**Autonomous floor scrubber-dryer**

**Who and why**
- A contract cleaner wants robots that scrub and dry hard floors in shops, stations and offices, partly during opening hours.
- It runs the fleet with its own staff and pays for every repair. Cleaners change worn cleaning tools on site; its technicians do the rest.

**Work**
- Scrub a path at least 400 mm wide and dry it in the same pass, with no stripe left between.
- Drive at 1.2 m/s.
- Carry 35 kg of water in all, with at least 25 litres of clean water per fill.
- Run for at least 1 hour at a full load of 1,200 W on 24 V.
- Charge from the fleet's 24 V, 30 A chargers, which have a pilot contact.

**Where it must go**
- Through a doorway 700 mm wide.
- At most 1,000 mm long and 1,200 mm high.
- Turn on the spot in an aisle of 1,300 mm.
- Ramps of 8 %, and sills of 15 mm at travel speed.
- At most 160 kg dry, for the vans' tail lifts.

**People and safety**
- IEC 63327.
- Near obstacles it creeps at 0.2 m/s. If it touches something then, it must stop before the contact turns hard, at any height of its base.
- One person can push a stopped robot with 200 N.

**Environment**
- Wet floors, detergent and splashes, 5 to 40 °C.

**Service**
- Brushes and squeegee blades changed without tools, within 5 minutes.
- Damaged outer parts replaced singly.

**Volume and cost**
- 1,500 a year.
- Works cost of at most €6,500.

The designer's answer:

**What the limits ask of the drive**

At the brief's limits the robot weighs 160 + 35 = 195 kg. An 8 % ramp asks 195 × 9.81 × 0.08 = 153 N, and rolling at 2 % another 38 N: 191 N in all. The doorway and the aisle want a narrow body that turns about its own middle.

A single steered drive wheel in front is the first idea. With the tanks over the rear axle it would carry about 23 % of the weight, 440 N. At a wet friction of 0.4 it pulls 176 N, so it slips on the ramp. Two driven wheels behind the brushes carry the other 77 % and steer by their difference in speed. One castor of 75 mm runs in front.

Each wheel is a bought hub motor with a 172 mm tyre, brake and encoder. The ramp asks 191 × 0.086 / 2 = 8.2 N m of each, against 15 rated. 1.2 m/s is 133 rpm, against 200. With no gearbox or chain, a technician changes the whole wheel by one nut and its cable.

**Two small brushes instead of one large one**

One 400 mm disc would do the width. It is 122 mm longer than two 230 mm discs set side by side on a line skewed by 12 degrees. That length goes in ahead of the axle, and the turning circle grows from about 1,170 to about 1,390 mm, more than the aisle. The skew brings the centres to 227 mm apart across the path, so with new bristles the tracks overlap by 3 mm and together cover 457.

**A deck that follows worn bristles**

Parallel links 150 mm long keep the deck carrier level, and a 500 N screw actuator moves it 38 mm: 20 for travel and 18 for bristle wear. The deck hangs on four shoulder screws in acetal bushes with hourglass bores, so it can rise and roll without a separate gimbal.

Four springs add to its weight of about 14 kg. On new bristles each is pressed 25 mm at 0.9 N/mm, which makes 90 N together and about 23 kg on the floor. At a friction of 0.4 and a mean radius of 94 mm, each brush needs 113 × 0.4 × 0.094 = 4.2 N m; its gearmotor gives 5.5.

**Drying in turns**

Two curved blades about 580 mm wide trail behind the wheels and overlap the scrubbed path by some 60 mm a side. The arm swings 30 degrees each way, so the squeegee stays behind the brushes in a bend. A second actuator of the same type lifts it by 7 degrees. Slots in the lift arm let it rise from the floor by itself on ramps. The suction stub leans aft, or the hose would strike the rear cover at the ends of the swing.

**Keeping the nose down and the tyres loaded**

With 29 kg of dirty water aboard, the centre of mass is estimated at 100 mm ahead of the axle and 385 high. Rated thrust, 30 / 0.086 = 349 N, tips with 134 N m; the weight resists with 169 × 9.81 × 0.1 = 166. Peak thrust leans it back onto two small rear castors.

Rigid castors would lift the tyres at the foot of a ramp, where the floor rises 0.08 × 132 = 11 mm relative to the chassis. These stand 2 mm clear and rise 20 mm against springs of about 200 N each.

**Energy within the mass**

70 Ah at 24 V is 1,680 Wh, or 1.26 hours at 1,200 W with a tenth kept back. Lead-acid blocks of that size weigh about 45 kg and would bring the robot to 167 kg. The lithium iron phosphate pack weighs 18 kg, which leaves it at 140. It lies low between the wheels.

**Two tanks in one short body**

Tanks side by side would each need their own height and shift the weight sideways as they empty. Here the clean tank is an L and the recovery tank sits on its ledge. The L's section of about 784 cm² and inside width of 42 cm give 33 litres.

Both are rotomoulded in HDPE with 5 mm walls, since blow moulds are dear at 1,500 a year. Rotomoulding scatters by about 1 %, so the tank screws pass slots of 10 × 16 mm, and each tank has 7 mm of play at one end. Flutes stiffen the recovery tank against the vacuum.

**Contact protection that the cost allows**

A safety-rated laser scanner would take a large part of €6,500. A plain lidar and time-of-flight drop sensors slow the robot instead, and a sprung front cover is the safeguard. It slides straight back 35 mm on four runners and opens two switches after 1.5 mm. At 0.2 m/s, 60 ms of relay and brake delay use 12 mm, and braking at 2 m/s² another 10. That is 23.5 mm. Down the ramp braking falls to 1.22 m/s² and the stop takes 1.5 + 12 + 16.4 = 29.9 mm, which a stroke of 25 would miss by 4.9.

If lidar or drop sensors fail, the robot can meet a person or a stair at 1.2 m/s: they must become fail-safe, with a rated scanner if IEC 63327 leaves nothing cheaper. The model that follows has neither these nor the wider skew, the contact edges and the hand lift that the check below asks for, and all of them hold up its release.

**Frame, wet parts and covers**

The frame is laser-cut and bent S235, 6 mm at the wheels and mostly 3 or 4 elsewhere. Tenons locate the chassis plates for welding, and laser cutting needs no press tools. Deck and squeegee are stainless 304, because they live in detergent. Wheel arches close the bays above the tyres.

The covers are injection moulded in ABS and PC-ABS. Thermoforming has cheaper tools, but every boss, hook and seat would be glued on. Walls are 3 to 3.5 mm on the large covers, with drafted sides. The covers are split so that the bumper, each side and the rear can be replaced alone.

**Cables, hoses and water**

Drives, breakers and contactor lie in the right bay, sealed to IP65. Pump, valves and filter lie in the left, so a leak there doesn't drip on power parts. Wheel cables leave through the hollow axles. The computer sits in a gasketed box ahead of the tanks. The suction hose hangs in a bow of 120 mm radius as slack for lift and swing. A relay that only the charger's pilot closes keeps the open socket dead, and its second contact bars driving while plugged in. The brakes need power to release, and a dead battery has none, so the release button has a small battery of its own on the top plate. Its 0.6 Ah last 0.6 / 2 = 0.3 hours at the 2 A of its fuse.

**Assembly and service**

The chassis is welded and coated, then takes bushes, wheels, deck lift, bumper, brush deck and squeegee lift. Drives and plumbing follow, then the base covers and the upper frame. The battery goes down through the tray, the tanks on top, and the shells, console and lid close it. Brushes and squeegee come last.

Brushes hang on magnets and slide out under the side covers. Two star knobs free the squeegee, and thumb screws hold its blades. Each side has a service door on two thumb screws.

**Check against the brief**

- Path: met, 457 mm. No stripe between: missed with worn bristles, whose ring narrows to about 220 mm and leaves 227 − 220 = 7 mm; a skew of 21 degrees (232 × cos 21° = 217 mm) must close it, for some 35 mm of length, and deck, links and castor have to be laid out anew for it. In a bend of 2 m radius away from the leading brush the tracks still lie about 225 mm apart, so the robot scrubs such bends as straight runs and turns on the spot. To be tested in bends and with worn bristles. Drying in one pass: to be tested.
- Speed, and the ramp's torque: met, 133 of 200 rpm and 8.2 of 15 N m.
- Water: 33 litres clean, or 29 to the fill mark asked for below, met; 35 kg carried, to be tested on the tank mounts.
- Running time: met by calculation, 1.26 hours.
- Charger: met, 30 A socket with pilot contact.
- Doorway: met, 622 mm wide; the squeegee swung right over reaches 328 from the centre line.
- Length and height: met, 880 mm, or about 900 with the squeegee swung, and 1,051 mm; the wider skew adds 35 mm in front and the yield of the rear's contact edge 35 behind, which makes 970 and leaves 30 for that edge's own thickness.
- Aisle: met, about 1,170 mm, or 1,230 with the 35 mm in front.
- Dry mass: 140 kg estimated; to be weighed.
- Sills: to be tested. The cover clears the floor by 18 mm, but from standstill, at its own 140 + 35 = 175 kg, the tyres would need 175 × 9.81 × 0.77 × 0.0485 = 64 N m together against a peak of 46. So the robot takes a run.
- Stop on contact: to be tested in front, where 35 − 29.9 = 5.1 mm is left down the ramp; missed at the sides and rear, which have no contact switch. The rear needs a contact edge that yields as far as the front cover. The doorway has no room for that at the sides, so near obstacles the robot turns slowly enough to move them at 0.1 m/s; the stop then takes 1.5 + 6 + 4.1 = 11.6 mm on the ramp, and edges that yield 15 will do.
- Pushing: 191 N up the ramp at the limits with deck and squeegee raised, to be tested, also with a dead battery; the computer raises both before it halts at the last tenth of the charge. Missed on the ramp if the robot stops with its brushes down and can't raise them: they add 226 × 0.4 = 90 N, which makes 281 before the squeegee's drag. Deck and squeegee need a way to be raised by hand, which the model lacks and its release must wait for.
- Splashes and temperature: to be tested.
- IEC 63327: missed until lidar and drop sensors are fail-safe; the rest is to be tested.
- Tool change: no tools needed; the 5 minutes are to be tested.
- Single outer parts: met, but the front cover must come off before a side cover.
- Cost: not costed, and fail-safe sensors will add to it; a priced parts list at 1,500 a year must show whether it keeps to €6,500. The sprung bumper, the frame without press tools and the rotomoulded tanks serve it.

Weak spots: the recovery tank holds about 29 litres below its full switch, so it can end a run before the clean tank is empty; the clean tank needs a fill mark at 29 litres, still above the 25 asked. A hard backward pull on the handle leans a dry robot onto its rear castors; a pull test on the ramp must show that they hold it, or the nose must take ballast, within the 160 kg. Changing the battery means taking off both shells and the console, then lifting out both tanks; for the small one of the brake release the upper frame must come off too. The tanks' moulded-in inserts need a trial with the moulder.

design.py (build123d, millimetres) builds the pieces and their assembly, and ends with product, the parts list, where each made piece names the folder of its shop programs. Part 1 of 6:

FILE: design.py
"""Autonomous floor scrubber-dryer, with brush deck and squeegee raised for travel. It runs toward -y.

Covers and frame plates share the robot's origin, on the floor under its middle; the other pieces have their own."""

import functools
import math

from build123d import *


def polar(radius, angle):
    return radius * math.cos(math.radians(angle)), radius * math.sin(math.radians(angle))


def ring(radius, count, start=0):
    return [polar(radius, start + 360 * k / count) for k in range(count)]


def grid(width, depth, x=0, y=0):
    return [(x + i * width / 2, y + j * depth / 2) for i in SIDES for j in SIDES]


def mirrored(half):
    """A symmetric outline from its right half."""
    return [*half, *[(-p[0], *p[1:]) for p in reversed(half) if p[0]]]


def oblong(width, height, radius, x=0, y=0):
    return [(x + i * width / 2, y + j * height / 2, radius) for i, j in ((1, -1), (1, 1), (-1, 1), (-1, -1))]


UP, DOWN, LEFT, RIGHT, FORE, AFT = (0, 0, 1), (0, 0, -1), (-1, 0, 0), (1, 0, 0), (0, -1, 0), (0, 1, 0)
SIDES = (-1, 1)
STEEL, STAINLESS = "mild steel S235", "stainless steel 304"
STANDING = (Align.CENTER, Align.CENTER, Align.MIN)
CLEAR = {2.2: 2.5, 2.5: 2.9, 2.9: 3.4, 3: 3.4, 4: 4.5, 4.2: 4.8, 5: 5.5, 6: 6.6, 8: 9, 10: 11}  # clearance holes, ISO 273
COARSE_M4 = 4.8  # ISO 273
PILOT = {2.2: 1.7, 2.9: 2.3, 4.2: 3.3}  # cored holes for thread-forming screws
SINK_M4 = 8.96  # countersink, ISO 10642
BEND_R = {1.5: 1.5, 2: 2, 3: 4, 4: 5}  # inside radius by sheet thickness
EDGE_BREAK = 0.3  # on cut edges that a hand meets

# Covers. A row is (z, half width, y of the tip, radius of the bow, radius of the corners)
SHELL_WALL, WALL, TRIM_WALL, INLAY, SEAM, TAPE = 3.5, 3, 2.5, 2, 0.6, 0.08
PLAN_DRAFT, SHUT_OFF = 1, 3.5  # draft of the sides, and of edges where the mould's halves shut on each other
COVE = WALL / 2  # radius of the corners between walls

# Base
SKIRT_Z, BUMPER_TOP, BROW_Z, BROW_TOP, BASE_TOP, RAIL_TOP = 18, 134, 240, 277, 289, 304
BASE_HALF, BUMPER_HALF, FLANK_LEAN, SILL_LEAN, FLANK_BLEND = 293, 291.5, 4.2, 0.75, 30
FLANK = {z: BUMPER_HALF - (z - BUMPER_TOP) * math.tan(math.radians(FLANK_LEAN if z > BUMPER_TOP else SILL_LEAN)) for z in range(320)}  # half width by height
NOSE_Y, NOSE_SEAM, TAIL_SEAM, TAIL_Y = -415, -203, 250, 360
BUMPER_TRAVEL, BUMPER_GAP = 35, 38  # the front cover slides straight back into this gap
TONGUE_L, TONGUE_SINK, TONGUE_X = BUMPER_GAP + 5, 4.5, 244  # a sunk tongue of each side cover shuts the gap
NOSE_ROWS = [(SKIRT_Z, 290, NOSE_Y + 3, 1500, 47), (23, BASE_HALF, NOSE_Y, 1500, 50), (BUMPER_TOP, BUMPER_HALF, NOSE_Y + 1, 1500, 50),
             (150, FLANK[150], -396, 1400, 56), (172, FLANK[172], -379, 1300, 62), (202, FLANK[202], -366, 1200, 67), (BROW_Z, FLANK[BROW_Z], -361, 1200, 70),
             (248, FLANK[248], -377, 1300, 60), (BROW_TOP, FLANK[BROW_TOP], -375, 1300, 60), (292, 268, -356, 1280, 50)]
NOSE_CREASES, BROW_COVE = (23, BUMPER_TOP, BROW_Z, 248, BROW_TOP), 2
ABOVE_NOSE = [(NOSE_SEAM - 300, BASE_TOP - 3), (NOSE_SEAM + 100, BASE_TOP + 1), (NOSE_SEAM + 100, 320), (NOSE_SEAM - 300, 320)]
TAIL_Z = 150  # the squeegee swings below it
TAIL_ROWS = [(TAIL_Z, FLANK[TAIL_Z], TAIL_Y, 1800, 75), (BROW_TOP, FLANK[BROW_TOP], TAIL_Y - 9, 1790, 66), (292, 268, TAIL_Y - 22, 1780, 53)]
SILL_Z = 54  # the brushes slide out under it
HEM_Y, ARCH_YS, EDGE_RISE = -374, (-277, -265), math.tan(math.radians(SHUT_OFF))  # behind its corners the front cover's lower edge rises toward the seam
BRUSH_ARCH = [(HEM_Y, -60), (HEM_Y, SKIRT_Z), (ARCH_YS[0], SKIRT_Z + (ARCH_YS[0] - HEM_Y) * EDGE_RISE), (ARCH_YS[1], SILL_Z - 2, 25),
              (NOSE_SEAM + 10, SILL_Z - 2 + (NOSE_SEAM + 10 - ARCH_YS[1]) * EDGE_RISE), (NOSE_SEAM + 10, -60)]
BROW_MARKS = [oblong(9, 3, 1.4, x, 279.5) for x in (-232, -128, 128, 232)]
WHEEL_ARCH = [(25, 0), (35, 112, 50), (215, 112, 60), (TAIL_SEAM + 2, TAIL_Z + 2), (TAIL_SEAM + 2, 0)]
RAIL_INNER = 249
LENS = mirrored([(170, 204, 13), (170, 239, 3)])
LENS_PANES = [(-143, 26, 27), (-60, 106, 22), (60, 106, 22), (143, 26, 27)]  # x, width and height of the openings behind the lens
LAMP_BOARD, LAMP_Y, LAMP_Z, LAMP_HOLES = (252, 22), -342, 222, [(-120, 0), (0, 0), (120, 0)]
BOARD_T, BOARD_HOLE, LAMP_PLUG_X = 1.6, 3.2, 92
BUMPER_HOLES, BUMPER_SEAT = grid(361, 25, 0, 96.5), -402.3
BUMPER_WELL, BUMPER_SLOT = 5.6, (3.8, CLEAR[2.5])  # the screws' wells and slots leave 0.9 for the cover's shrinkage
BEAM_Y = -393
POD, POD_OUT, POD_DRAFT, POD_Z = (72, 42, 7), 26, 8, 234
POD_Y, POD_HOLES = 211, [(-24, 0), (24, 0)]
DOOR, DOORWAY, DOOR_AT, DOOR_T, DOOR_HOLES, DOOR_NUT_D = (306, 96, 10), (270, 84, 10), (20, 222), 1.5, [(-144, 12), (144, 12)], 5.6  # service doors
SONAR_Z, SONAR_D = 149, 38
SONAR_Y, SONAR_THREAD = -85, 24
STAY_ZS = (177, 122)
STAY_YS = (-145, 228)
STAY_SCREWS = [*[(STAY_YS[0], z) for z in STAY_ZS], (STAY_YS[1], STAY_ZS[0])]
COVER_SCREW_X, COVER_SCREW_YS, TAIL_SCREWS = 229, (-140, 40, 225), [(-229, 275), (-110, 319), (110, 319), (229, 275)]
TAIL_FOOT, TAIL_WELL, TAIL_SLOT = 14, 9.6, (6, COARSE_M4)  # the rear cover's sunk feet are slotted for its shrinkage
CHASSIS_TOP = 282
SOCKET_X, SOCKET_Z, SOCKET_D = 205, 215, 24

# Waist and lidar
WAIST_HALF, WAIST_PANEL, WAIST_TOP = 209.5, 85.5, 339
WAIST_FRONT, WAIST_REAR, WAIST_SWEEP = -205, 305, 15
LIDAR_Y = -262
LIDAR_D, PLINTH_D, PLINTH_EDGE, PLINTH_NECK, PLINTH_TOP = 80, 104, 3, 62, 297

# Body: z, half width, y of the front, y of the rear
BODY_ROWS = [(346, 262, -337, 344), (377, 269.5, -345, 352), (715, 262, -334, 348), (742, 261, -335, 347.5), (770, 257.5, -336, 347), (800, 253.5, -337, 346),
             (832, 251.5, -338, 345), (870, 251, -339.5, 344), (910, 251, -341, 343), (950, 253, -342, 343)]
BODY_CREASES = (377, 715)
BODY_SEAM, FRONT_CURVES, REAR_CURVES = 20, (750, 130), (1400, 85)
SHOULDER_Z = 941
LID_SEAM = [(-400, 904), (-326, 904, 20), (-255, 931, 250), (-160, SHOULDER_Z, 600), (420, SHOULDER_Z)]
SEAM_LUG, SEAM_BOSS_L, SEAM_SCREW = [(261.5, 348), (277, 348, 1), (277, 357, 1), (272, 357), (270.5, 373), (267, 373), (263, 357)], 10, (271, 352.5)
PANEL_SPLIT, POCKET_Y = 869, -318
PANEL_ROWS = [(725, 250, -333.5, *FRONT_CURVES), (PANEL_SPLIT, 250, -339, *FRONT_CURVES), (990, 250, -338, *FRONT_CURVES)]
PANEL_HALF = [(61, 737, 42), (123, 841, 50)]
NOTCH_HALF = [(106, 903), (76, 975, 32), (0, 979, 900)]
POCKET_BEVEL, POCKET_GAP = 8.5, 1.3
FINGER_RECESS, FINGER_DEPTH = (58, 47, 738, 755), 9  # half widths below and above, and their heights
PANEL_SCREWS = [(-100, 850), (100, 850), (-50, 772), (50, 772), (-110, 884), (110, 884), (-40, 878), (40, 878)]
WINDOW, CAMERA_Z = (188, 38, 18.9), 909
CAMERA_SCREWS = [(-55, 935), (55, 935)]
PORT_PLATE, PORT, PORT_PITCH = (146, 43, 12, 0, 679.5), (25, 13.5, 6.7), 37.5
PORT_Y, RANGER_HOLES, RANGER_T = -325, [(0, -10.5), (0, 10.5)], 2
HATCH = (68, 101, 6, 0, 453.5)
PORT_COLLAR_Y, HATCH_COLLAR_Y, LEDGE = -322, -329, 2.5
PORT_HOOKS, HATCH_HOOKS, HOOK_W, HOOK_T, BARB = (-34, 34), (0,), 12, 1.4, 0.7
RAIL_SCREW_X, SIDE_RAILS = 166, {"lower": (420, -307, 326), "upper": (860, -298, 320)}  # z, front and rear end of the rails that carry the shells
PEG_D, PEG_HOLE, SHELL_SCREW_Y, SHELL_SCREW_ZS = 9, 12, -14, (420, 690)  # the front shell's pegs, and the screws in its sides
TANK_LEDGE, TANK_TOP, DRAIN_DROP = 508, 910, 23  # the recovery tank's floor and top, and its drain below that floor
SUCTION_PORT, SUCTION_D, DRAIN_PORT, DRAIN_D = (115, TANK_TOP - 41), 40, (-115, TANK_LEDGE - DRAIN_DROP), 32
HOSE_Y, CLIP_SPOTS, CLIP_Y = 385, [(115, 560), (-115, 820)], 348
HOSE_BEND = 120  # radius of the suction hose's slack bow
BREATHER_D, ROSETTE_Z = 8, 640  # air holes behind the vacuum motor
VENTS = [oblong(64, 5, 2.4, x, 410 + 13 * k) for x in (-38, 38) for k in range(6)]

# Top: at each y, half a section: five points (x, z) of the raised spine and three of the shoulder
TOP_ROWS = [(-352, (0, 988), (58, 984), (81, 972), (96, 950), (113, 912), (160, 908), (210, 903), (266, 894)),
            (-322, (0, 995), (59, 991), (84, 978), (99, 957), (117, 923), (161, 919), (210, 913), (266, 903)),
            (-275, (0, 1006), (60, 1001), (88, 988), (105, 969), (123, 942), (166, 936), (211, 928), (266, 916)),
            (-205, (0, 1021), (60, 1017), (95, 1004), (118, 987), (136, 967), (175, 959), (215, 951), (266, 936)),
            (-120, (0, 1036), (60, 1032), (103, 1021), (134, 1005), (153, 989), (186, 979), (221, 964), (266, 939)),
            (-30, (0, 1042), (60, 1039), (108, 1030), (144, 1014), (163, 999), (192, 986), (225, 967), (266, 938)),
            (60, (0, 1037), (60, 1035), (110, 1028), (146, 1014), (165, 999), (193, 985), (225, 967), (266, 938)),
            (160, (0, 1029), (60, 1028), (112, 1025), (148, 1015), (168, 998), (194, 982), (225, 965), (266, 938)),
            (260, (0, 1024), (60, 1023), (112, 1020), (147, 1009), (167, 992), (194, 976), (225, 961), (266, 938)),
            (360, (0, 1005), (60, 1004), (110, 1000), (144, 991), (163, 977), (192, 965), (224, 955), (266, 938))]
SPINE_BLEND, RIM_TOP = 9, SHOULDER_Z + 8
TOP_RIM = [(885, 254, -343, 345), (1050, 251, -340, 342)]
HINGE_Y, HINGE_X, LAND_Z = 130, 88, 1018
RAMP_Y, LAND_Y, SLOPE_Y, SLOPE = 25, 90, 222, 30  # the flat for hinges and buttons, and the slope for screen and handle
BUTTON_Y, BUTTON_PITCH, BUTTON_HOLE = 166, 36, 22.3  # IEC 60947-5-1 panel holes
PUSH_AT, HANDLE_SLEEVE = (136, 40), (16, 8.4, WALL)  # the brake release on the slope, and the sleeves that keep the handle's screws off the console
CONSOLE_SCREWS = [(x, 206) for x in (-75, 0, 75)]
HANDLE_HALF, HANDLE_H, HANDLE_BAR, HANDLE_DEPTH, HANDLE_R, HANDLE_DOWN, HANDLE_THREAD = 148, 92, 24, 22, 20, 108, 19
SCREEN_POD, SCREEN_POD_H = mirrored([(0, 0, 600), (109, 18, 6), (109, 128, 10)]), 31
SCREEN_DOWN, SCREEN_VIEW, SCREEN_HOLES, SCREEN_POD_HOLES = 70, (155, 87, 2), grid(176, 50), grid(192, 82)

# Chassis
THICK, PLATE, SHEET, THIN = 6, 4, 3, 2
WELD_NUTS = {4: (6, 9, 3.5), 6: (8, 11, 5), 8: (10.5, 14, 6.5)}  # DIN 929: hole, across flats, height
SIDE_X, FLOOR_Z = 176, 100
BAY_X, FLOOR_TOP, ROOF_Z = SIDE_X + THICK, FLOOR_Z + PLATE, CHASSIS_TOP - PLATE
SIDE_PLATE = [(-338, 94, 3), (-258, 94, 3), (-250, 118, 8), (12, 118, 5), (12, 94, 5), (42, 94, 10), (90, 56, 15), (166, 56, 15), (204, 94, 10), (212, 118, 8), (280, 118, 5),
              (290, 146, 10), (336, 146, 3), (336, ROOF_Z), (-303, ROOF_Z), (-305, 222, 20), (-318, 180, 20), (-338, 135, 10)]
TENON_W, TENON_L, TENON_PLAY = 20, 3.5, 0.3  # the plates locate each other by tenons in slots
FLOOR_TENONS, NOSE_TENONS, REAR_TENONS, ROOF_TENONS, POST_TENON = (50, 180), (-318, -278), (180, 250), (-230, 300), -270
CABLE_WINDOWS = {"side": (54, 116, THICK), "rear": (76, 54, THICK), "roof": (128, 52, PLATE), "trunk": (184, 32, PLATE), "tray": (164, 22, THICK)}  # their size, and the plate that their trim grips
SIDE_WINDOWS = [("side", -22, 206), ("rear", 250, 245)]
TOP_PLATE = mirrored([(60, -324, 10), (195, -305, 10), (242, -262, 10), (242, 292, 10), (198, 331, 10)])
TOP_WINDOWS = [("roof", 100, -26), ("roof", -100, -26), ("roof", 100, 254), ("trunk", 10, -176)]
STOP_Y = BEAM_Y + SHEET + BUMPER_TRAVEL
NOSE_PLATE = mirrored([(SIDE_X, -252), (SIDE_X, STOP_Y, 3), (140, STOP_Y, 3), (140, -321, 2), (70, -321, 2), (70, STOP_Y, 3)])
GUIDE_TAB_X, GUIDE_TAB_Y, GUIDE_TAB_W, GUIDE_TAB_Z = 105, -335, 60, 60
BUMPER_GUIDES, BUMPER_ARM_X = [(-90, 78), (90, 78)], SIDE_X - 1.3
RUNNERS, RUNNER_SLEEVE, RUNNER_SLOT = [(-305, 134), (-100, 134)], (10, 6.4, 8), 12.3  # each bumper arm rolls on two bushes that turn on sleeves
BEAM = mirrored([(55, 88, 4), (68, 66, 4), (190, 66, 4), (190, 128, 4)])  # arched over the castor
HORN_Y = -361  # the arms' horns back the brow
BUMPER_ARM = [(BEAM_Y + SHEET, 108), (-355, 118, 10), (-87, 118, 6), (-87, 150, 6), (-316, 150, 10), (-326, 268, 6), (HORN_Y, 268, 3), (HORN_Y, 255, 3), (-340, 247, 5), (-340, 165, 20), (BEAM_Y + SHEET, 127)]
BARREL_D, BARREL_HOLE, BARREL_FLATS = 12, 12.5, 17  # M12 x 1 switches and sensors, IEC 60947-5-2 size
SWITCH_X, SWITCH_L, SWITCH_GAP, SWITCH_STROKE, PLUNGER_D, PLUNGER_L, SWITCH_LEADS = 120, 60, 0.5, 38, 6, 56, [(-116, -273), (116, -273)]
DROP_AT, LOOK_AT, LOOK_DOWN = (156, -325), (143, -340, 229), 30  # drop sensors under the nose and behind the lens
LOOK_POST, LOOK_HOLES = (24, 13, 268), [(-6, 262), (6, 262)]  # the post's width, its length each side of the sensor, and its top; its screws in the brow
DROP_HEAD_D, DROP_HEAD_H, HOOD_WALL, HOOD_WEB, HOOD_L, HOOD_MITRE = 17, 4, 1.5, 1.2, 14.3, (-36.8, 6.8)  # the hood's mouth lies on the lens
FLOOR_FRONT, FLOOR_LIP, FLOOR_REAR, FLOOR_NOTCH, FLOOR_CORNER, WHEEL_LEADS = 14, 140, 250, (110, 204), 114, [(-95, 222), (95, 222)]
LEAD_HOLE, NUT_NOTCH = 20, (40, 44, 4)
REAR_PLATE_Y, REAR_PLATE_Z = 330, 150
BATTERY, BATTERY_Y, STRAP_W, STRAP_FOOT = (330, 180, 194), 109, 40, 22
BATTERY_POSTS, POST_D, POST_H = [(95, -64), (130, -64)], 18, 14
BATTERY_HANDLE, BATTERY_HANDLE_X, BATTERY_PLUG = (120, 25, 34), 60, (-110, -64)  # span, width and height of its two carrying handles; its data socket
LUG, LUG_H, POST_FRONT = mirrored([(24, 0), (24, 11), (9, 31, 10)]), 20, -322
CLEVIS_W, CLEVIS_H, CLEVIS_L = 35, 40, 44
STAY_W, STAY_TOP, STAY_TAB = 24, 200, 11
CHANNEL_L, CHANNEL_IN, TRAY_SCREWS = 420, 173, [(side * 191, y) for side in SIDES for y in (-140, 50, 240)]
WAIST_Y, WING = (WAIST_FRONT + WAIST_REAR) / 2, 36

# Wheels
WHEEL_D, WHEEL_W, WHEEL_X = 172, 64, 187
AXLE_Y, AXLE_D, AXLE_FLATS = 130, 16, 14  # the axle lies 100 behind the centre of mass with the recovery tank full
CASTOR_D, CASTOR_W, CASTOR_TRAIL = 75, 25, 25
CASTOR_Y, CASTOR_HOLES = -312, grid(61.5, 51.5)
TIP_D, TIP_W, TIP_TRAIL, TIP_X, TIP_GAP, TIP_TURN = 50, 26, 22, 148, 2, 42
TIP_Y, TIP_TRAVEL, TIP_BRACKET = 240, 20, (46, 36, 95)  # the rear castors rise against springs, so that the tyres keep their load on sills and ramps
STEM_D, STEM_L, STEM_GROOVE, STEM_CLIP_T, STEM_WASHER = 12, 120, 10, 1.2, (24, 13, 2.5)  # DIN 6799 groove, ISO 7089 washer
STEM_CLIP_Z = TIP_TRAVEL + PLATE + 1
TIP_SPRING_Z = STEM_CLIP_Z + STEM_CLIP_T + STEM_WASHER[2]
TIP_SPRING_L = TIP_TRAVEL + TIP_BRACKET[2] - PLATE - 1 - STEM_WASHER[2] - TIP_SPRING_Z
TIP_SPRING_WIRE, TIP_SPRING_D, TIP_SPRING_FREE, TIP_SPRING_COILS = 3.2, 24, 104, 13  # 200 N as fitted, against rearing; 355 N at the stop
WAIST_SCREW_X, WAIST_SCREW_ZS = 102.5, (301, 323)
LIDAR_SLOT_X = 37
LIDAR_HOLES, PLINTH_PILOT, PLINTH_SPIGOT, PLINTH_BORE = ring(23, 3, 90), 30, 3, 16
MUDGUARD_TOP, MUDGUARD_X, MUDGUARD_CORNER = WHEEL_D + 8, 283, 40
MUDGUARD = [(-300, 119), (AXLE_Y - 104, 119), (AXLE_Y - 43, MUDGUARD_TOP), (AXLE_Y + 43, MUDGUARD_TOP), (AXLE_Y + 71, TAIL_Z + 2), (332, TAIL_Z + 2)]
EXHAUST_D, EXHAUST_X, EXHAUST_Z = 34, 98, 120  # the vacuum blows out under the chassis, on the floor ahead of the squeegee

# Upper frame
TRAY_HALF = 260
TRAY_TOP = WAIST_TOP + THICK
EARTH_STUD, CLIP_SCREW, MARKERS, MARKER_D, SHADE = (-239, -60), (-222, -120), [(-133, -240), (133, -240)], 12, (62, 70, 12)
TIE_MOUNTS, TIE_HOLE = [(-165, -214), (85, -218), (152, -218)], 5
TRAY_WINDOWS, TRAY_VENTS = [("tray", -7, -185), ("rear", 102, 256)], [oblong(6, 56, 2.9, side * x, -275) for side in SIDES for x in range(56, 105, 12)]
BATTERY_WAY = mirrored([(24, -10, 3), (24, -1, 3), (168, -1, 3), (168, 203, 3), (24, 203, 3), (24, 229, 3)])  # battery and strap come up through the tray
BATTERY_COVER, BATTERY_COVER_T, BATTERY_COVER_HOLES = mirrored([(178, -158, 6), (178, 222, 6), (45, 222, 4), (36, 240, 6)]), 5, [(-160, 213), (160, 213)]
PANEL_ARCH, SERVICE_Y, SERVICE_W = (360, 165), -305, 44  # the rear panel's opening for battery and drain, and the socket's post behind the hatch
FRAME_HALF, FRAME_FRONT, FRAME_REAR, FRAME_TOP, FRAME_LIP, MAST_HALF = 220, -165, 187, 880, 28, 95
RAIL_H, RAIL_TIP, RAIL_CORNER, RIB_GAP, RIB_YS, SHELL_LUG = 40, 154, 36, 1, (BODY_SEAM - 15, BODY_SEAM + 15), (24, 28, 24)
VACUUM_Y, SHELF_Z, SHELF_END, VACUUM_FEET, BUFFER_H = 266, 600, 340, ring(75, 3), 15
BRIDGE_HALF, BRIDGE_WING, BRIDGE_DOWN = 118, 148, 120
CORD_REACH, CORD_EYE, CORD_HOLE = 65, (-150, 928), 5  # the eyes of the lid's check cord in hinge bar and front panel
BRACE_HALF, BRACE_DOWN, BRACE_FOOT = 155, (88, 122), (800, 876)
BOX, BOX_Z, BOX_T, BOX_HOLES, BOX_LID_ZS = (300, 250, 62), 525, 1.5, grid(270, 226), (-60, 85)
FOAM, SQUEEZE, STRETCH = 3, 1, 0.35  # gaskets, and the grip of rubber caps on each side
FANS, FAN_BORE, FAN_HOLES = {"Box fan": ((75, -60), 32), "Box filter": ((-86, 70), 14)}, 58, grid(50, 50)  # 60 mm fan pattern: place on the lid and depth
BOX_GLANDS, GLAND_UP, GLAND_D = [(-70, -1), (-46, -1), (-10, -1), (26, -1), (50, -1), (74, -1), (110, -1), (-110, 1), (-70, 1), (58, 1), (100, 1)], 17, 16  # x, and bottom or top wall
IO_BOARD, IO_AT, IO_HOLES, STANDOFF_H, CLINCH_D = (160, 100), (58, -42), [(x, y) for x in (-75, 0, 75) for y in (-45, 45)], 10, 4.2

# Units on the side plates, the top plate and in the box: their middle and their size
RIGHT_BAY = {"Wheel drive": ((124, 228), (150, 66, 32)), "Tool drive": ((-232, 165), (124, 56, 32)), "Breaker block": ((-92, 207), (72, 108, 34)), "Contactor": ((-218, 240), (56, 46, 44)),
             "Main switch": ((28, 246), (36, 40, 62)), "Charge relay": ((266, 183), (30, 30, 30))}
LEFT_BAY = {"Pump": ((-225, 222), (110, 62, 88)), "Solenoid valve": ((-100, 215), (36, 34, 62)), "Ball valve": ((36, 222), (36, 24, 50)), "Filter": ((120, 222), (50, 50, 72))}
ON_TOP = {"Terminal strip": ((100, -115), (130, 30, 22)), "Power relay": ((-60, -115), (30, 30, 30)), "Release battery": ((-125, -122), (76, 44, 46))}
IN_BOX = {"Computer": ((-86, 12), (108, 150, 45)), "Converter": ((15, 62), (60, 45, 26)), "Safety relay": ((104, 62), (60, 50, 45))}
UNITS, UNIT_FLANGE, WATER_LINE = {**RIGHT_BAY, **LEFT_BAY, **ON_TOP, **IN_BOX}, 2, 23

# Tanks
TANK_WALL, TANK_HALF, TANK_EDGE, TANK_PLAY = 5, 215, 14, 7  # each tank is screwed to one panel, and has this play at its other end
TANK_FRONT, TANK_STEP, TANK_REAR, TANK_BASE, NECK_TOP = -164, -76, 186, TRAY_TOP + BATTERY_COVER_T, TANK_TOP + 15
SUMP_Y, FLOOR_FALL, DRAIN_ROOM, DRAIN_Y, DRAIN_HOLE, DRAIN_BORE = 110, 3.5, 47, 148, 30, 26  # the recovery tank's floor falls by this angle to its drain
DRAIN_THREAD, DRAIN_END, DRAIN_CUFF, HOSE_WALL = 16, 379, 25, 4
FILLER, FILLER_D, FILLER_BORE = (0, -120), 58, 42
BOWL_D, BOWL_H, BOWL_T, SPILL_D, SPILL_Z, SPILL_REACH, SPILL_TURN, SPILL_WAY = 96, 45, 2.5, 14, 12, 66, 135, (-145, 272)
MANHOLE, MANHOLE_D, MANHOLE_BORE = (88, 15), 136, 102
FLOAT_AT, FLOAT_BORE, FLOAT_SCREWS, DUCT_Z, DUCT_FLANGE, DUCT_GASKET = (0, 115), 58, [(-43, 0), (43, 0)], TANK_TOP + 30, (114, 76, 25), 1.5
FLOAT_WAY, DUCT_SLOT = FLOAT_BORE + 2, (9, CLEAR[6])  # the duct hangs free in this opening; its flange is slotted for the scatter of the inserts
FLOAT_SEAT, FLOAT_CAGE, FLOAT_BALL = 39, 124, 44  # the ball shuts just before the water reaches the inlet
OUTLET, OUTLET_D, LEVEL_D = (-140, -30), 21, 16  # the outlet takes a G1/2 fitting
INSERT_D, INSERT_L, INSERT_FLANGE, INSERT_WAIST = 10, 14, 18, (8.4, 5, 9)  # moulded-in inserts; diameter, start and end of the groove that anchors them
TANK_SLOT, TANK_WASHER, LEVEL_WAY, PIPE_ROOM = (10, 16, 4.9), (22, 6.6, 2), 36, 16  # slots under ISO 7094 washers, and room round switches and pipes, for 1 % of scatter in the mouldings
CLEAN_INSERTS, DIRTY_INSERTS, CLEAN_LEVEL, DIRTY_LEVEL = [(-140, 700), (140, 700)], [(-140, 740), (140, 740)], (140, 380), (-115, TANK_TOP - 103)  # the full switch trips 25 mm before the air can draw the ball shut

# Lifts
SHAFT_D, SHAFT_PLAY, SHAFT_END, SHAFT_CHAMFER, CLIP_GROOVE, CLIP_T = 10, 0.05, 4, 0.8, 8, 1  # DIN 6799 grooves
CHEEK_X, LINK_X, EYE_W, EYE_LUG_X = 42, 46.5, 20, CLEVIS_W / 2  # outer faces
LONG_SPAN, SHORT_SPAN = LINK_X + 0.5, EYE_LUG_X + 1.5  # from the middle to the clips
ACTUATOR_L, ACTUATOR_Z = 142, CHASSIS_TOP + LUG_H
GUIDE_D, GUIDE_L, GUIDE_HOLE = 8, 50, 6.4  # ISO 7379 shoulder screws
SPRING_WIRE, SPRING_D, SPRING_L, SPRING_FREE, SPRING_COILS = 1.3, 18, 45, 52, 6
BUMPER_SPRING_WIRE, BUMPER_SPRING_FREE, BUMPER_SPRING_COILS = 1.5, 68, 8
BUMPER_SPRING_L = GUIDE_TAB_Y - BEAM_Y - SHEET
BUMPER_GUIDE_L = BUMPER_SPRING_L + PLATE + 1  # ISO 7379 shoulder screws, with a shim under the head
ROCKER_SEAT, ROCKER_PRESS, ROCKER_L, ROCKER_FLANGE, ROCKER_THROAT, ROCKER_FLARE = 12, 0.1, 5.5, 17, 8.5, 10  # the deck's guide bushes

# Brush deck
BRUSH_D, BRUSH_X, BRUSH_Y, BRUSH_UP, BRISTLE_H, BRUSH_TOP = 230, 116, -118, 20, 30, 65
BRUSH_SKEW, BRUSH_WEAR = -12, 18  # one brush leads, so that their tracks overlap; the deck follows the bristles down by this wear
BRUSH_CENTRES = [polar(side * BRUSH_X, BRUSH_SKEW) for side in SIDES]
DECK_Z, DECK_R, DECK_LIFT, DECK_FLOAT = 88, 120, BRUSH_UP + BRUSH_WEAR, BRUSH_WEAR + 12
DECK_ROLL = 3  # one brush may stand 12 mm above the other
DECK_TOP = DECK_Z + PLATE
CARRIER_Z, DECK_GUIDES = DECK_TOP + SPRING_L, grid(44, 90)
LINK_L, LINK_RISE, LINK_HALF, LINK_WEB = 150, 15, 12, (34, 88, 21)
LINK_ANGLE = math.degrees(math.asin(LINK_RISE / LINK_L))
CARRIER_PINS = [(BRUSH_Y, 159), (BRUSH_Y - 35, 207)]
LINK_PINS = [(y - polar(LINK_L, LINK_ANGLE)[0], z - LINK_RISE) for y, z in CARRIER_PINS]
CARRIER_CHEEK = [(-58, 0), (58, 0), (58, 26, 4), (14, 38, 10), (-24, 83, 10), (-49, 83, 10), (-49, 30, 5), (-58, 24, 3)]
MOTOR_PILOT, MOTOR_HOLES, MOTOR_FLANGE, MOTOR_SHAFT, KEY, KEYWAY_DEPTH = 40, ring(44, 4, 45), 8, 16, (5, 5, 20), 2.3  # DIN 6885 key
HUB_D, HUB_T, HUB_BOSS, HUB_TOP, HUB_SPIGOT, HUB_DROP = 88, 8, 32, 21, 40, 9
HUB_LUGS, HUB_MAGNETS, MAGNET = ring(34, 3, 60), ring(33, 3), (15, 3)
NOZZLES = [(x - side * 42, y + 42) for side, (x, y) in zip(SIDES, BRUSH_CENTRES)]
SKIRT_LAYERS, SKIRT_GAP = {"rim": (114, 4, 62, DECK_Z), "skirt": (118, 2, BRUSH_UP, 85), "band": (120, 1.5, 66, 84)}, 0.5  # inner radius, thickness, lower and upper edge
SKIRT_SCREW_Z, SKIRT_SCREW_X, SKIRT_SCREW_ANGLES = 75, 15, (-60, 0, 60)
SKIRT_SLIT, SKIRT_SLIT_ANGLES = (1.5, 38), range(-80, 81, 20)  # the skirt meets the floor with new bristles; its flaps fold outward as they wear

# Squeegee, as it stands on the floor, from its swing pivot
SWING_Y, SWING_RANGE, SWING_POSE, LIFT_POSE = 150, 30, 3, 7
LIFT_PIVOT, LIFT_PIN, SQUEEGEE_STROKE = (-35, 80), (117, 129), 18
LIFT_SLOT = 26  # with the rod right out, the rollers can still rise 50 mm on a ramp or sill
BEAM_Z, SWING_ARM_Z, PAD_Z, LIFT_ARM_Z = 52, 56, 62, 64
LIFT_CHEEK = [(-48, LIFT_ARM_Z), (143, LIFT_ARM_Z), (143, 82, 3), (131, 88, 5), (131, 142, 10), (103, 142, 10), (85, 86, 10), (-10, 86, 10), (-22, 93, 10), (-48, 93, 10)]
SLOT_R, SPRING_POSTS, SPRING_Z = 80, (134, 212), 74.5
COLLAR_D, COLLAR_BORE, COLLAR_FLANGE, COLLAR_T, PIVOT_SCREW_L = 14, 10.1, 30, 3.4, 12
COLLAR_NECK = PIVOT_SCREW_L - THIN - COLLAR_T  # it holds the slide pad, and leaves the swing arm 0.6 of play
SWING_ARM = mirrored([(16, -22, 14), (72, 66, 22), (22, 116, 25), (22, 195, 30), (80, 228, 15), (80, 256, 8), (26, 256, 4), (26, 223, 12)])  # its waist clears the rear castors
SQUEEGEE_ARCS, WALL_SHORT = {"front": (-307, 32.9), "rear": (-125, 47.4)}, 40  # y of the centre, half angle; the blades run on past the walls, and meet at their tips
SQUEEGEE_LAYERS = {("front", "wall"): (535, 4, 18, BEAM_Z), ("front", "blade"): (532, 3, 0, BEAM_Z), ("front", "band"): (530.5, 1.5, 18, 44),
                   ("rear", "wall"): (391, 4, 18, BEAM_Z), ("rear", "blade"): (395, 3, 0, BEAM_Z), ("rear", "band"): (398, 1.5, 18, 44)}
BLADE_SCREW_Z, BLADE_SCREWS, BLADE_NOTCH, BLADE_NOTCH_ANGLES = BEAM_Z / 2, 6, (8, 7), (-25, -15, -5, 5, 15, 25)  # the rear blade turns over to four edges
SQUEEGEE_HALF, STUB_Y, STUB_H, KNOBS = 294, 249, 45, [(-65, 243), (65, 243)]
STUB_LEAN = 25  # the stub leans aft, so that the hose clears the rear cover at the ends of the swing, raised too
ROLLER_D, ROLLER_L, ROLLER_PIN, WALL_ROLLER, FLOOR_ROLLER = 40, 29.7, 30, (278, 111), (110, 284, 23)
ROLLER_STEPS = [(0, 0), (9, 4), (0, 8)]  # the floor rollers move up through these holes as the blades wear

# Standard parts: head diameter, head height and key by thread; across flats and height of nuts
CAP_HEADS = {3: (5.5, 3, 2.5), 4: (7, 4, 3), 5: (8.5, 5, 4), 6: (10, 6, 5), 8: (13, 8, 6)}
BUTTON_HEADS = {2.5: (4.7, 1.4, 1.5), 3: (5.7, 1.65, 2), 4: (7.6, 2.2, 2.5), 5: (9.5, 2.75, 3), 6: (10.5, 3.3, 4), 8: (14, 4.4, 5)}
NUTS = {4: (7, 3.2), 6: (10, 5.2), 8: (13, 6.8), 16: (24, 8)}
LARGE_WASHER = (18, 6.4, 1.6)  # ISO 7093 M6
STOP_D, STOP_RISE = 32, 33
TORQUE_HINGE_L = 60  # length along the pin
TORQUE_HINGE_W = 60  # width, open flat
TORQUE_HINGE_T = 7  # leaf thickness
TORQUE_HINGE_K = 16  # barrel diameter
TORQUE_HINGE_PIN = 8  # pin diameter
TORQUE_HINGE_HAND = 1  # 1 left: the fixed leaf at the left, seen from the front with the longer barrel at the bottom; -1 right
TORQUE_HINGE_SPLIT = 37.2  # length of the fixed leaf's barrel
TORQUE_HINGE_PX = 36  # screw pitch across the pin
TORQUE_HINGE_PY = 36  # screw pitch along the pin
TORQUE_HINGE_HOLE = 6.4  # screw hole
TORQUE_HINGE_SINK = 12.8  # countersink diameter


# ---------------------------------------------------------------- sketch planes and features


def level(z):
    """Sketch in x and y; it extrudes upward."""
    return Plane.XY.offset(z)


def across(y):
    """Sketch in x and z; it extrudes forward."""
    return Plane((0, y, 0), RIGHT, FORE)


def lengthwise(x):
    """Sketch in y and z; it extrudes to the right."""
    return Plane.YZ.offset(x)


def at(point, way=UP, x_way=None):
    """A place whose z axis points along way."""
    return Plane(point, x_way or (Vector(UP).cross(Vector(way)) if abs(Vector(way).normalized().Z) < 0.999 else RIGHT), way).location


def spots(place, points, z=0, way=UP):
    """Places at points of a face, z above it."""
    return [place * at((x, y, z), way) for x, y in points]


def outline(corners, inset=0):
    """A face inside corners (u, v) or (u, v, radius), its edges moved in by inset."""
    points = [Vector(*c[:2]) for c in corners]
    hand = math.copysign(1, sum(a.cross(b).Z for a, b in zip(points, points[1:] + points[:1])))
    turns = []
    for k, corner in enumerate(corners):
        a, b = (points[k] - points[k - 1]).normalized(), (points[(k + 1) % len(points)] - points[k]).normalized()
        tip = points[k] + Vector(UP).cross(a + b) * (hand * inset / (1 + a.dot(b)))
        bend = math.atan2(a.cross(b).Z, a.dot(b))
        radius = max(corner[2] - inset * math.copysign(1, bend * hand), 0.3) if len(corner) > 2 and corner[2] else 0
        reach = radius * math.tan(abs(bend) / 2)
        turns.append((tip - a * reach, tip + (b - a).normalized() * (radius / math.cos(bend / 2) - radius) if radius else None, tip + b * reach))
    edges = []
    for (start, middle, end), following in zip(turns, turns[1:] + turns[:1]):
        if middle is not None:
            edges.append(Edge.make_three_point_arc(start, middle, end))
        if (following[0] - end).length > 1e-6:
            edges.append(Edge.make_line(end, following[0]))
    return Face(Wire(edges))


def folded(line, thickness):
    """The corners of a sheet's section: it is bent along line, with the metal on its left."""
    points = [Vector(*p) for p in line]
    ways, near, far = [(b - a).normalized() for a, b in zip(points, points[1:])], [], []
    for k, point in enumerate(points):
        a, b = ways[max(k - 1, 0)], ways[min(k, len(ways) - 1)]
        other, turn = point + Vector(UP).cross(a + b) * (thickness / (1 + a.dot(b))), round(a.cross(b).Z, 6)
        near.append((point.X, point.Y, turn and BEND_R[thickness] + thickness * (turn > 0)))
        far.append((other.X, other.Y, turn and BEND_R[thickness] + thickness * (turn < 0)))
    return near + far[::-1]


def prism(plane, corners, depth, mode=Mode.ADD, inset=0):
    """Extrudes an outline from a sketch plane."""
    return extrude(plane * outline(corners, inset), amount=depth, dir=plane.z_dir, mode=mode)


def drafted(plane, corners, depth, draft=1.0, mode=Mode.ADD, inset=0):
    """Extrudes an outline that narrows by the draft angle."""
    far = inset + abs(depth) * math.tan(math.radians(draft))
    return loft([plane * outline(corners, inset), plane.offset(depth) * outline(corners, far)], ruled=True, mode=mode)


def channel(half, low, high, thickness, start, end):
    """A U along y, open toward high."""
    line = [(-half, high), (-half, low), (half, low), (half, high)]
    prism(across(end), folded(line if high > low else line[::-1], thickness), end - start)


def block(xs, ys, zs, mode=Mode.ADD):
    with Locations((sum(xs) / 2, sum(ys) / 2, sum(zs) / 2)):
        Box(abs(xs[1] - xs[0]), abs(ys[1] - ys[0]), abs(zs[1] - zs[0]), mode=mode)


def pegs(places, d, start, end, draft=0, mode=Mode.ADD):
    """A cylinder along each place's z; with draft it narrows from start toward end."""
    small = d / 2 - abs(end - start) * math.tan(math.radians(draft))
    with Locations(*[place * at((0, 0, start), UP if end > start else DOWN) for place in places]):
        if draft:
            Cone(d / 2, small, abs(end - start), align=STANDING, mode=mode)
        else:
            Cylinder(d / 2, abs(end - start), align=STANDING, mode=mode)


def holes(places, d, start=1, end=-14, draft=0):
    pegs(places, d, start, end, draft, Mode.SUBTRACT)


def slots(places, size, depth):
    """A slot along each place's x, against its z."""
    with BuildSketch(*[Plane(place) for place in places]) as sketch:
        SlotOverall(*size)
    extrude(sketch.sketch, amount=-depth, mode=Mode.SUBTRACT)


def creases(body, hollow=False):
    """The edges at which two faces of a body meet in a ridge, or in a hollow."""
    found, first = ShapeList(), {}
    for face in body.faces():
        for edge in face.edges():
            other, run = first.setdefault(edge, (face, edge))
            turn = other.normal_at(run @ 0.5).cross(face.normal_at(run @ 0.5)).dot(run % 0.5)
            if (-turn if hollow else turn) > math.sin(math.radians(10)):
                found.append(edge)
    return found


def coved(body, where, hollow=False, radius=COVE):
    """A cover's room with its ridges rounded, or its skin with its hollows rounded, where their middles pass the test."""
    return body.solid().fillet(radius, [edge for edge in creases(body, hollow) if where(edge @ 0.5)])


def deburred(blank):
    """A cut piece with the edges of its outline broken on both faces."""
    with BuildPart() as piece:
        add(blank)
        mouths = {edge for face in piece.faces() for wire in face.inner_wires() for edge in wire.edges()}
        sides = {edge for face in piece.faces() if face.inner_wires() for edge in face.edges()}
        chamfer([edge for edge in creases(piece.part) if edge in sides - mouths], EDGE_BREAK)
    return piece.part


def turned(profile, mode=Mode.ADD):
    """Revolves corners (radius, z) about z."""
    revolve(Plane.XZ * outline(profile), Axis.Z, mode=mode)


def tube(outer, inner, length):
    with BuildPart() as part:
        Cylinder(outer / 2, length, align=STANDING)
        Cylinder(inner / 2, length, align=STANDING, mode=Mode.SUBTRACT)
    return part.part


def screw_bosses(places, screw, seat, inside):
    """Cored bosses that start seat beyond each screw's head and run on into the wall round the room inside."""
    with BuildPart(mode=Mode.PRIVATE) as bosses:
        pegs(places, 2.1 * screw, -seat, -seat - 60, -0.6)
        add(inside, mode=Mode.INTERSECT)
    add(bosses.part)
    holes(places, PILOT[screw], 0.1 - seat, -seat - 3.1 * screw, 0.6)


HERE = Location()


# ---------------------------------------------------------------- skin

SLOPE_PLACE = Location((0, SLOPE_Y, LAND_Z), (-SLOPE, 0, 0))
SCREEN_PLACE = SLOPE_PLACE * Pos(0, SCREEN_DOWN)


def on_flank(side, y, z, out=0):
    """A place on the leaning side of the base."""
    run, rise = polar(1, FLANK_LEAN if z > BUMPER_TOP else SILL_LEAN)
    return at((side * FLANK[z], y, z), (side * run, 0, rise)) * Pos(0, 0, out)


def facing(points, y, way):
    return [at((x, y, z), way) for x, z in points]


def plan(z, half, tip, bow, corner, seam, past):
    """One end of a cover from above: a bow, two round corners, and drafted sides that run past the seam."""
    way, depth = math.copysign(1, tip - seam), abs(tip - seam)
    normal, centre = Vector(*polar(1, PLAN_DRAFT)), Vector(0, depth - bow)
    along = Vector(UP).cross(normal)
    foot = Vector(half, 0) - normal * corner - centre
    hub = centre + foot + along * (math.sqrt((bow - corner) ** 2 - foot.dot(normal) ** 2) - foot.dot(along))
    outward = (hub - centre).normalized()
    right = [Vector(half, 0) - along * past, hub + normal * corner, hub + (normal + outward).normalized() * corner, hub + outward * corner]
    a, b, c, d, e, f, g, h = [(s * p.X, seam + way * p.Y, z) for s in (1, -1) for p in right[::s]]
    return Wire([Edge.make_line(a, b), Edge.make_three_point_arc(b, c, d), Edge.make_three_point_arc(d, (0, tip, z), e), Edge.make_three_point_arc(e, f, g), Edge.make_line(g, h), Edge.make_line(h, a)])

def end_skin(rows, creases, seam, inset=0, past=0):
    """A solid through rows, smooth between its creases. With inset it is the room inside, and runs out at the top and bottom."""
    way, wires = math.copysign(1, rows[0][2] - seam), []
    steps = [Vector(way * (b[2] - a[2]), b[0] - a[0]).normalized() for a, b in zip(rows, rows[1:])]
    for k, (z, half, tip, bow, corner) in enumerate(rows):
        low, high = max(k - 1, 0), min(k, len(steps) - 1)
        shift = Vector(UP).cross(steps[low] + steps[high]) * (inset / (1 + steps[low].dot(steps[high])))
        if low == high:
            shift += steps[low] * (((1 if k else -1) * abs(inset) / 3 - shift.Y) / steps[low].Y)
        lean = min(((rows[i + 1][1] - rows[i][1]) / (rows[i + 1][0] - rows[i][0]) for i in (low, high)), key=abs)
        wires.append(plan(z + shift.Y, half + lean * shift.Y - inset * math.hypot(1, lean), tip + way * shift.X, bow - inset, corner - inset, seam, past))
    stops = [0, *[k for k, row in enumerate(rows) if row[0] in creases], len(rows) - 1]
    bands = [Shell.make_loft(wires[first:last + 1], ruled=last - first == 1) for first, last in zip(stops, stops[1:])]
    return Solid(Shell([Face(wires[0]), Face(wires[-1]), *[face for band in bands for face in band.faces()]]))


@functools.cache
def nose_skin(inset=0, past=0):
    with BuildPart(mode=Mode.PRIVATE) as skin:
        add(end_skin(NOSE_ROWS, NOSE_CREASES, NOSE_SEAM, inset, past))
        prism(lengthwise(-320), ABOVE_NOSE, 640, Mode.SUBTRACT, -inset)
    return skin.part


@functools.cache
def tail_skin(inset=0, past=0):
    with BuildPart(mode=Mode.PRIVATE) as skin:
        add(end_skin(TAIL_ROWS, (BROW_TOP,), TAIL_SEAM + SEAM, inset, past))
        split(bisect_by=level(BASE_TOP - inset), keep=Keep.BOTTOM)
    return skin.part


@functools.cache
def flank_skin(inset=0, past=0):
    """The right side of the base with its raised rail, and the tongue that the front cover slides over."""
    start = NOSE_SEAM + BUMPER_GAP
    section = [(100, 0), (FLANK[0], 0), (BUMPER_HALF, BUMPER_TOP, FLANK_BLEND), (FLANK[BROW_TOP], BROW_TOP), (270.6, BASE_TOP), (100, BASE_TOP)]
    with BuildPart(mode=Mode.PRIVATE) as skin:
        prism(across(TAIL_SEAM + 5), [(RAIL_INNER - 3, 250), (FLANK[250], 250), (FLANK[RAIL_TOP], RAIL_TOP, 6), (RAIL_INNER + 1, RAIL_TOP, 4)], TAIL_SEAM - start + 10, inset=inset)
        prism(lengthwise(200), [(start + 0.5, 255), (TAIL_SEAM - 0.5, 255), (TAIL_SEAM - 30, RAIL_TOP + 5), (start + 3, RAIL_TOP + 5)], 120, Mode.INTERSECT, inset)
        prism(across(TAIL_SEAM + past), section, TAIL_SEAM + past - NOSE_SEAM, inset=inset)
        split(bisect_by=Plane(at((0, start + inset, BASE_TOP), (0, *polar(1, -0.6)))))
        prism(across(start + 5), section, TONGUE_L + 5 + past, inset=inset + TONGUE_SINK)
    return skin.part


@functools.cache
def front_skin(inset=0, past=0):
    return end_skin([(z, half, front, *FRONT_CURVES) for z, half, front, _ in BODY_ROWS], BODY_CREASES, BODY_SEAM, inset, past)


@functools.cache
def rear_skin(inset=0, past=0):
    return end_skin([(z, half, rear, *REAR_CURVES) for z, half, _, rear in BODY_ROWS], BODY_CREASES, BODY_SEAM, inset, past)


@functools.cache
def panel_skin(inset=0):
    return end_skin(PANEL_ROWS, (PANEL_SPLIT,), BODY_SEAM, inset)


def top_section(k, inset):
    """A section through lid and console, moved in square to the surface."""
    rows = [[Vector(x, row[0], z) for x, z in row[1:]] for row in TOP_ROWS]
    before, after, half = rows[max(k - 1, 0)], rows[min(k + 1, len(rows) - 1)], []
    for i, point in enumerate(rows[k]):
        ways = [(b - a).normalized() for a, b in zip(rows[k], rows[k][1:])][max(i - 1, 0):i + 1]
        normal = (ways[0] + ways[-1] if i else Vector(RIGHT)).cross(after[i] - before[i]).normalized()
        half.append(point - Vector(normal.X, 0, normal.Z) * (inset / (1 - normal.Y ** 2)))
    half[4:5] = [half[4] + (half[3] - half[4]).normalized() * SPINE_BLEND, half[4], half[4] + (half[5] - half[4]).normalized() * SPINE_BLEND]
    points = [Vector(-p.X, p.Y, p.Z) for p in half[:0:-1]] + half
    floor = [points[-1], Vector(points[-1].X, points[-1].Y, 860), Vector(points[0].X, points[0].Y, 860), points[0]]
    curves = [Edge.make_spline(points[:4], parameters=[0, 5, 9, 12]), Edge.make_bezier(*points[3:6]), Edge.make_spline(points[5:14], parameters=[0, 2, 5, 9, 15, 21, 25, 28, 30]),
              Edge.make_bezier(*points[13:16]), Edge.make_spline(points[15:], parameters=[0, 3, 7, 12])]
    for i in (1, 3) if inset else ():  # inside, the blends run on tangent, so that the rim's round can follow them
        left, right = curves[i - 1], curves[i + 1]
        curves[i] = Edge.make_bezier(left @ 1, left @ 1 + left.derivative_at(1, 1) / 2, right @ 0 - right.derivative_at(0, 1) / 2, right @ 0)
    return Face(Wire(curves + [Edge.make_line(a, b) for a, b in zip(floor, floor[1:])]))


@functools.cache
def top_skin(inset=0):
    """Lid and console as one solid."""
    with BuildPart(mode=Mode.PRIVATE) as skin:
        add(end_skin([(z, half, front, *FRONT_CURVES) for z, half, front, _ in TOP_RIM], (), BODY_SEAM, inset))
        add(end_skin([(z, half, rear, *REAR_CURVES) for z, half, _, rear in TOP_RIM], (), BODY_SEAM, inset))
        loft([top_section(k, inset) for k in range(len(TOP_ROWS))], mode=Mode.INTERSECT)
        run, drop = polar(170, SLOPE)
        prism(lengthwise(-300), [(RAMP_Y, LAND_Z + 30), (LAND_Y, LAND_Z, 40), (SLOPE_Y, LAND_Z, 10), (SLOPE_Y + run, LAND_Z - drop), (SLOPE_Y + run, LAND_Z + 60), (RAMP_Y, LAND_Z + 60)], 600, Mode.SUBTRACT, -inset)
    return skin.part


def above_seam(mode, gap=0):
    prism(lengthwise(-400), [*LID_SEAM, (LID_SEAM[-1][0], 1200), (LID_SEAM[0][0], 1200)], 800, mode, gap)


def layer(corners, outer, inner, inset=0):
    """What lies between two skins, inside an outline on the front."""
    with BuildPart(mode=Mode.PRIVATE) as part:
        prism(across(-300), corners, 120, inset=inset)
        if outer:
            add(outer, mode=Mode.INTERSECT)
        add(inner, mode=Mode.SUBTRACT)
    return part.part


def waist_plan():
    """The outside of the waist walls."""
    back = (WAIST_HALF - WAIST_PANEL) * math.tan(math.radians(WAIST_SWEEP))
    return mirrored([(WAIST_PANEL, WAIST_FRONT), (WAIST_HALF, WAIST_FRONT + back), (WAIST_HALF, WAIST_REAR - back), (WAIST_PANEL, WAIST_REAR)])


# ---------------------------------------------------------------- covers of the base


def waist_notch(mode, height=30):
    """The front cover's cut-out round the waist and the lidar's plinth, with room for its stroke."""
    ahead = Plane((0, -BUMPER_TRAVEL, BROW_TOP))
    front, (x, y), *_ = waist_plan()
    prism(ahead, mirrored([front, (x, y), (x + WING * EDGE_RISE, y + WING)]), height, mode, -2)
    prism(ahead, mirrored([(36, LIDAR_Y - PLINTH_NECK / 2 - 2, 12), (PLINTH_D / 2 + 1, LIDAR_Y - 20, 20), (PLINTH_D / 2 + 1 + (WAIST_FRONT - LIDAR_Y + 20) * EDGE_RISE, WAIST_FRONT)]), height, mode)


def make_front_cover():
    with BuildPart() as cover:
        pegs(facing(BUMPER_HOLES, BEAM_Y, FORE), 8, 0, 30, -1)
        add(nose_skin(WALL / 2), mode=Mode.INTERSECT)
        add(coved(nose_skin(), lambda p: p.Y < NOSE_SEAM, hollow=True, radius=BROW_COVE) - coved(nose_skin(WALL, 2), lambda p: p.Y < NOSE_SEAM and p.Z > SKIRT_Z))
        add(layer(LENS, None, nose_skin(WALL / 2), -SEAM), mode=Mode.SUBTRACT)
        add([layer(mark, None, nose_skin(WALL / 4)) for mark in BROW_MARKS], mode=Mode.SUBTRACT)
        for x, width, height in LENS_PANES:
            drafted(across(LAMP_Y), oblong(width, height, 3, x, LAMP_Z), 40, -1, Mode.SUBTRACT)
        screw_bosses(LOOK_SCREWS, 2.9, THIN, nose_skin(WALL - 0.5))
        screw_bosses(facing([(x, LAMP_Z) for x, _ in LAMP_HOLES], LAMP_Y + BOARD_T, AFT), 2.9, BOARD_T, nose_skin(WALL - 0.5))
        holes(facing(BUMPER_HOLES, BUMPER_SEAT, FORE), BUMPER_WELL, 0, 10, -1)
        slots(facing(BUMPER_HOLES, BUMPER_SEAT, FORE), BUMPER_SLOT, 12)
        waist_notch(Mode.SUBTRACT)
        prism(lengthwise(-320), BRUSH_ARCH, 640, Mode.SUBTRACT)
    return cover.part


def make_green_lens():
    """Its green dye is an infrared-transmitting grade, for the drop sensors behind its ends."""
    with BuildPart() as lens:
        prism(across(-300), LENS, 120)
        add(nose_skin(WALL / 2 - INLAY), mode=Mode.INTERSECT)
        add(nose_skin(WALL / 2 - TAPE), mode=Mode.SUBTRACT)
    return lens.part


def cover_feet(points):
    """Short bosses that stand a cover's top on the chassis."""
    pegs(spots(HERE, points, CHASSIS_TOP), 9.5, 0, BASE_TOP - CHASSIS_TOP - 1, -1)
    with Locations(*spots(HERE, points, BASE_TOP)):
        CounterSinkHole(COARSE_M4 / 2, SINK_M4 / 2, 10, 90)


def flank_holes():
    """Places and diameters of the level holes in the middle of the right side wall."""
    groups = [(STAY_SCREWS, CLEAR[3]), ([(SONAR_Y, SONAR_Z)], SONAR_THREAD + 0.5), ([(POD_Y, POD_Z)], 14), ([(POD_Y + y, POD_Z) for y, _ in POD_HOLES], CLEAR[2.9])]
    return [([at(on_flank(1, y, z, -WALL / 2).position, RIGHT) for y, z in points], d) for points, d in groups]


def doorway():
    with BuildPart(mode=Mode.PRIVATE) as opening:
        drafted(lengthwise(FLANK[BROW_TOP] - WALL), oblong(*DOORWAY, *DOOR_AT), 120, -2)
    return opening.part


DOOR_PLACES = {side: on_flank(side, *DOOR_AT) for side in SIDES}


@functools.cache
def side_moulding():
    with BuildPart(mode=Mode.PRIVATE) as cover:
        add(coved(flank_skin(), lambda p: p.Y < TAIL_SEAM, hollow=True))
        add(coved(flank_skin(WALL, 2), lambda p: p.X > WAIST_HALF and NOSE_SEAM < p.Y < 0 and p.Z > SKIRT_Z and (p.Z < BROW_Z or p.Y < NOSE_SEAM + BUMPER_GAP)), mode=Mode.SUBTRACT)
        block((WAIST_HALF + 1.5, 320), (NOSE_Y, TAIL_Y), (SILL_Z, 320), Mode.INTERSECT)
        block((WAIST_HALF, TONGUE_X), (NOSE_Y, NOSE_SEAM + BUMPER_GAP + WALL + 0.5), (BROW_TOP, 320), Mode.SUBTRACT)
        prism(lengthwise(250), WHEEL_ARCH, 60, Mode.SUBTRACT)
        add(doorway(), mode=Mode.SUBTRACT)
        cover_feet([(COVER_SCREW_X, y) for y in COVER_SCREW_YS])
        for places, d in flank_holes():
            holes(places, d, WALL, -WALL)
        pegs([on_flank(1, y, z) for y, z in STAY_SCREWS], 7.72, 0.5, -2, 45, Mode.SUBTRACT)  # ISO 10642 M3
    return cover.part


def make_right_cover():
    with BuildPart() as cover:
        add(side_moulding())
        holes(spots(DOOR_PLACES[1], DOOR_HOLES), DOOR_NUT_D)
    return cover.part


def make_left_cover():
    with BuildPart() as cover:
        add(make_right_cover())
        mirror(about=Plane.YZ, mode=Mode.REPLACE)
    return cover.part


def door_blank():
    with BuildPart() as door:
        prism(Plane.XY, oblong(*DOOR), DOOR_T)
        holes(spots(HERE, DOOR_HOLES, DOOR_T), CLEAR[4])
    return door.part


def make_service_door():
    """Strainer and water valve lie behind the left one, main switch and breakers behind the right."""
    return deburred(door_blank())


def socket_place():
    """The seat of the charge socket, square to the rear cover's bow."""
    (z0, _, tip0, bow, _), (z1, _, tip1, _, _) = TAIL_ROWS[:2]
    lean, out = (tip0 - tip1) / (z1 - z0), math.sqrt(bow ** 2 - SOCKET_X ** 2)
    return at((SOCKET_X, tip0 - lean * (SOCKET_Z - z0) - bow + out, SOCKET_Z), (SOCKET_X / bow, out / bow, lean))


SOCKET_HOLE = at((socket_place() * Pos(0, 0, -WALL / 2)).position, AFT)
TAIL_SEATS = spots(HERE, TAIL_SCREWS, CHASSIS_TOP + WALL)
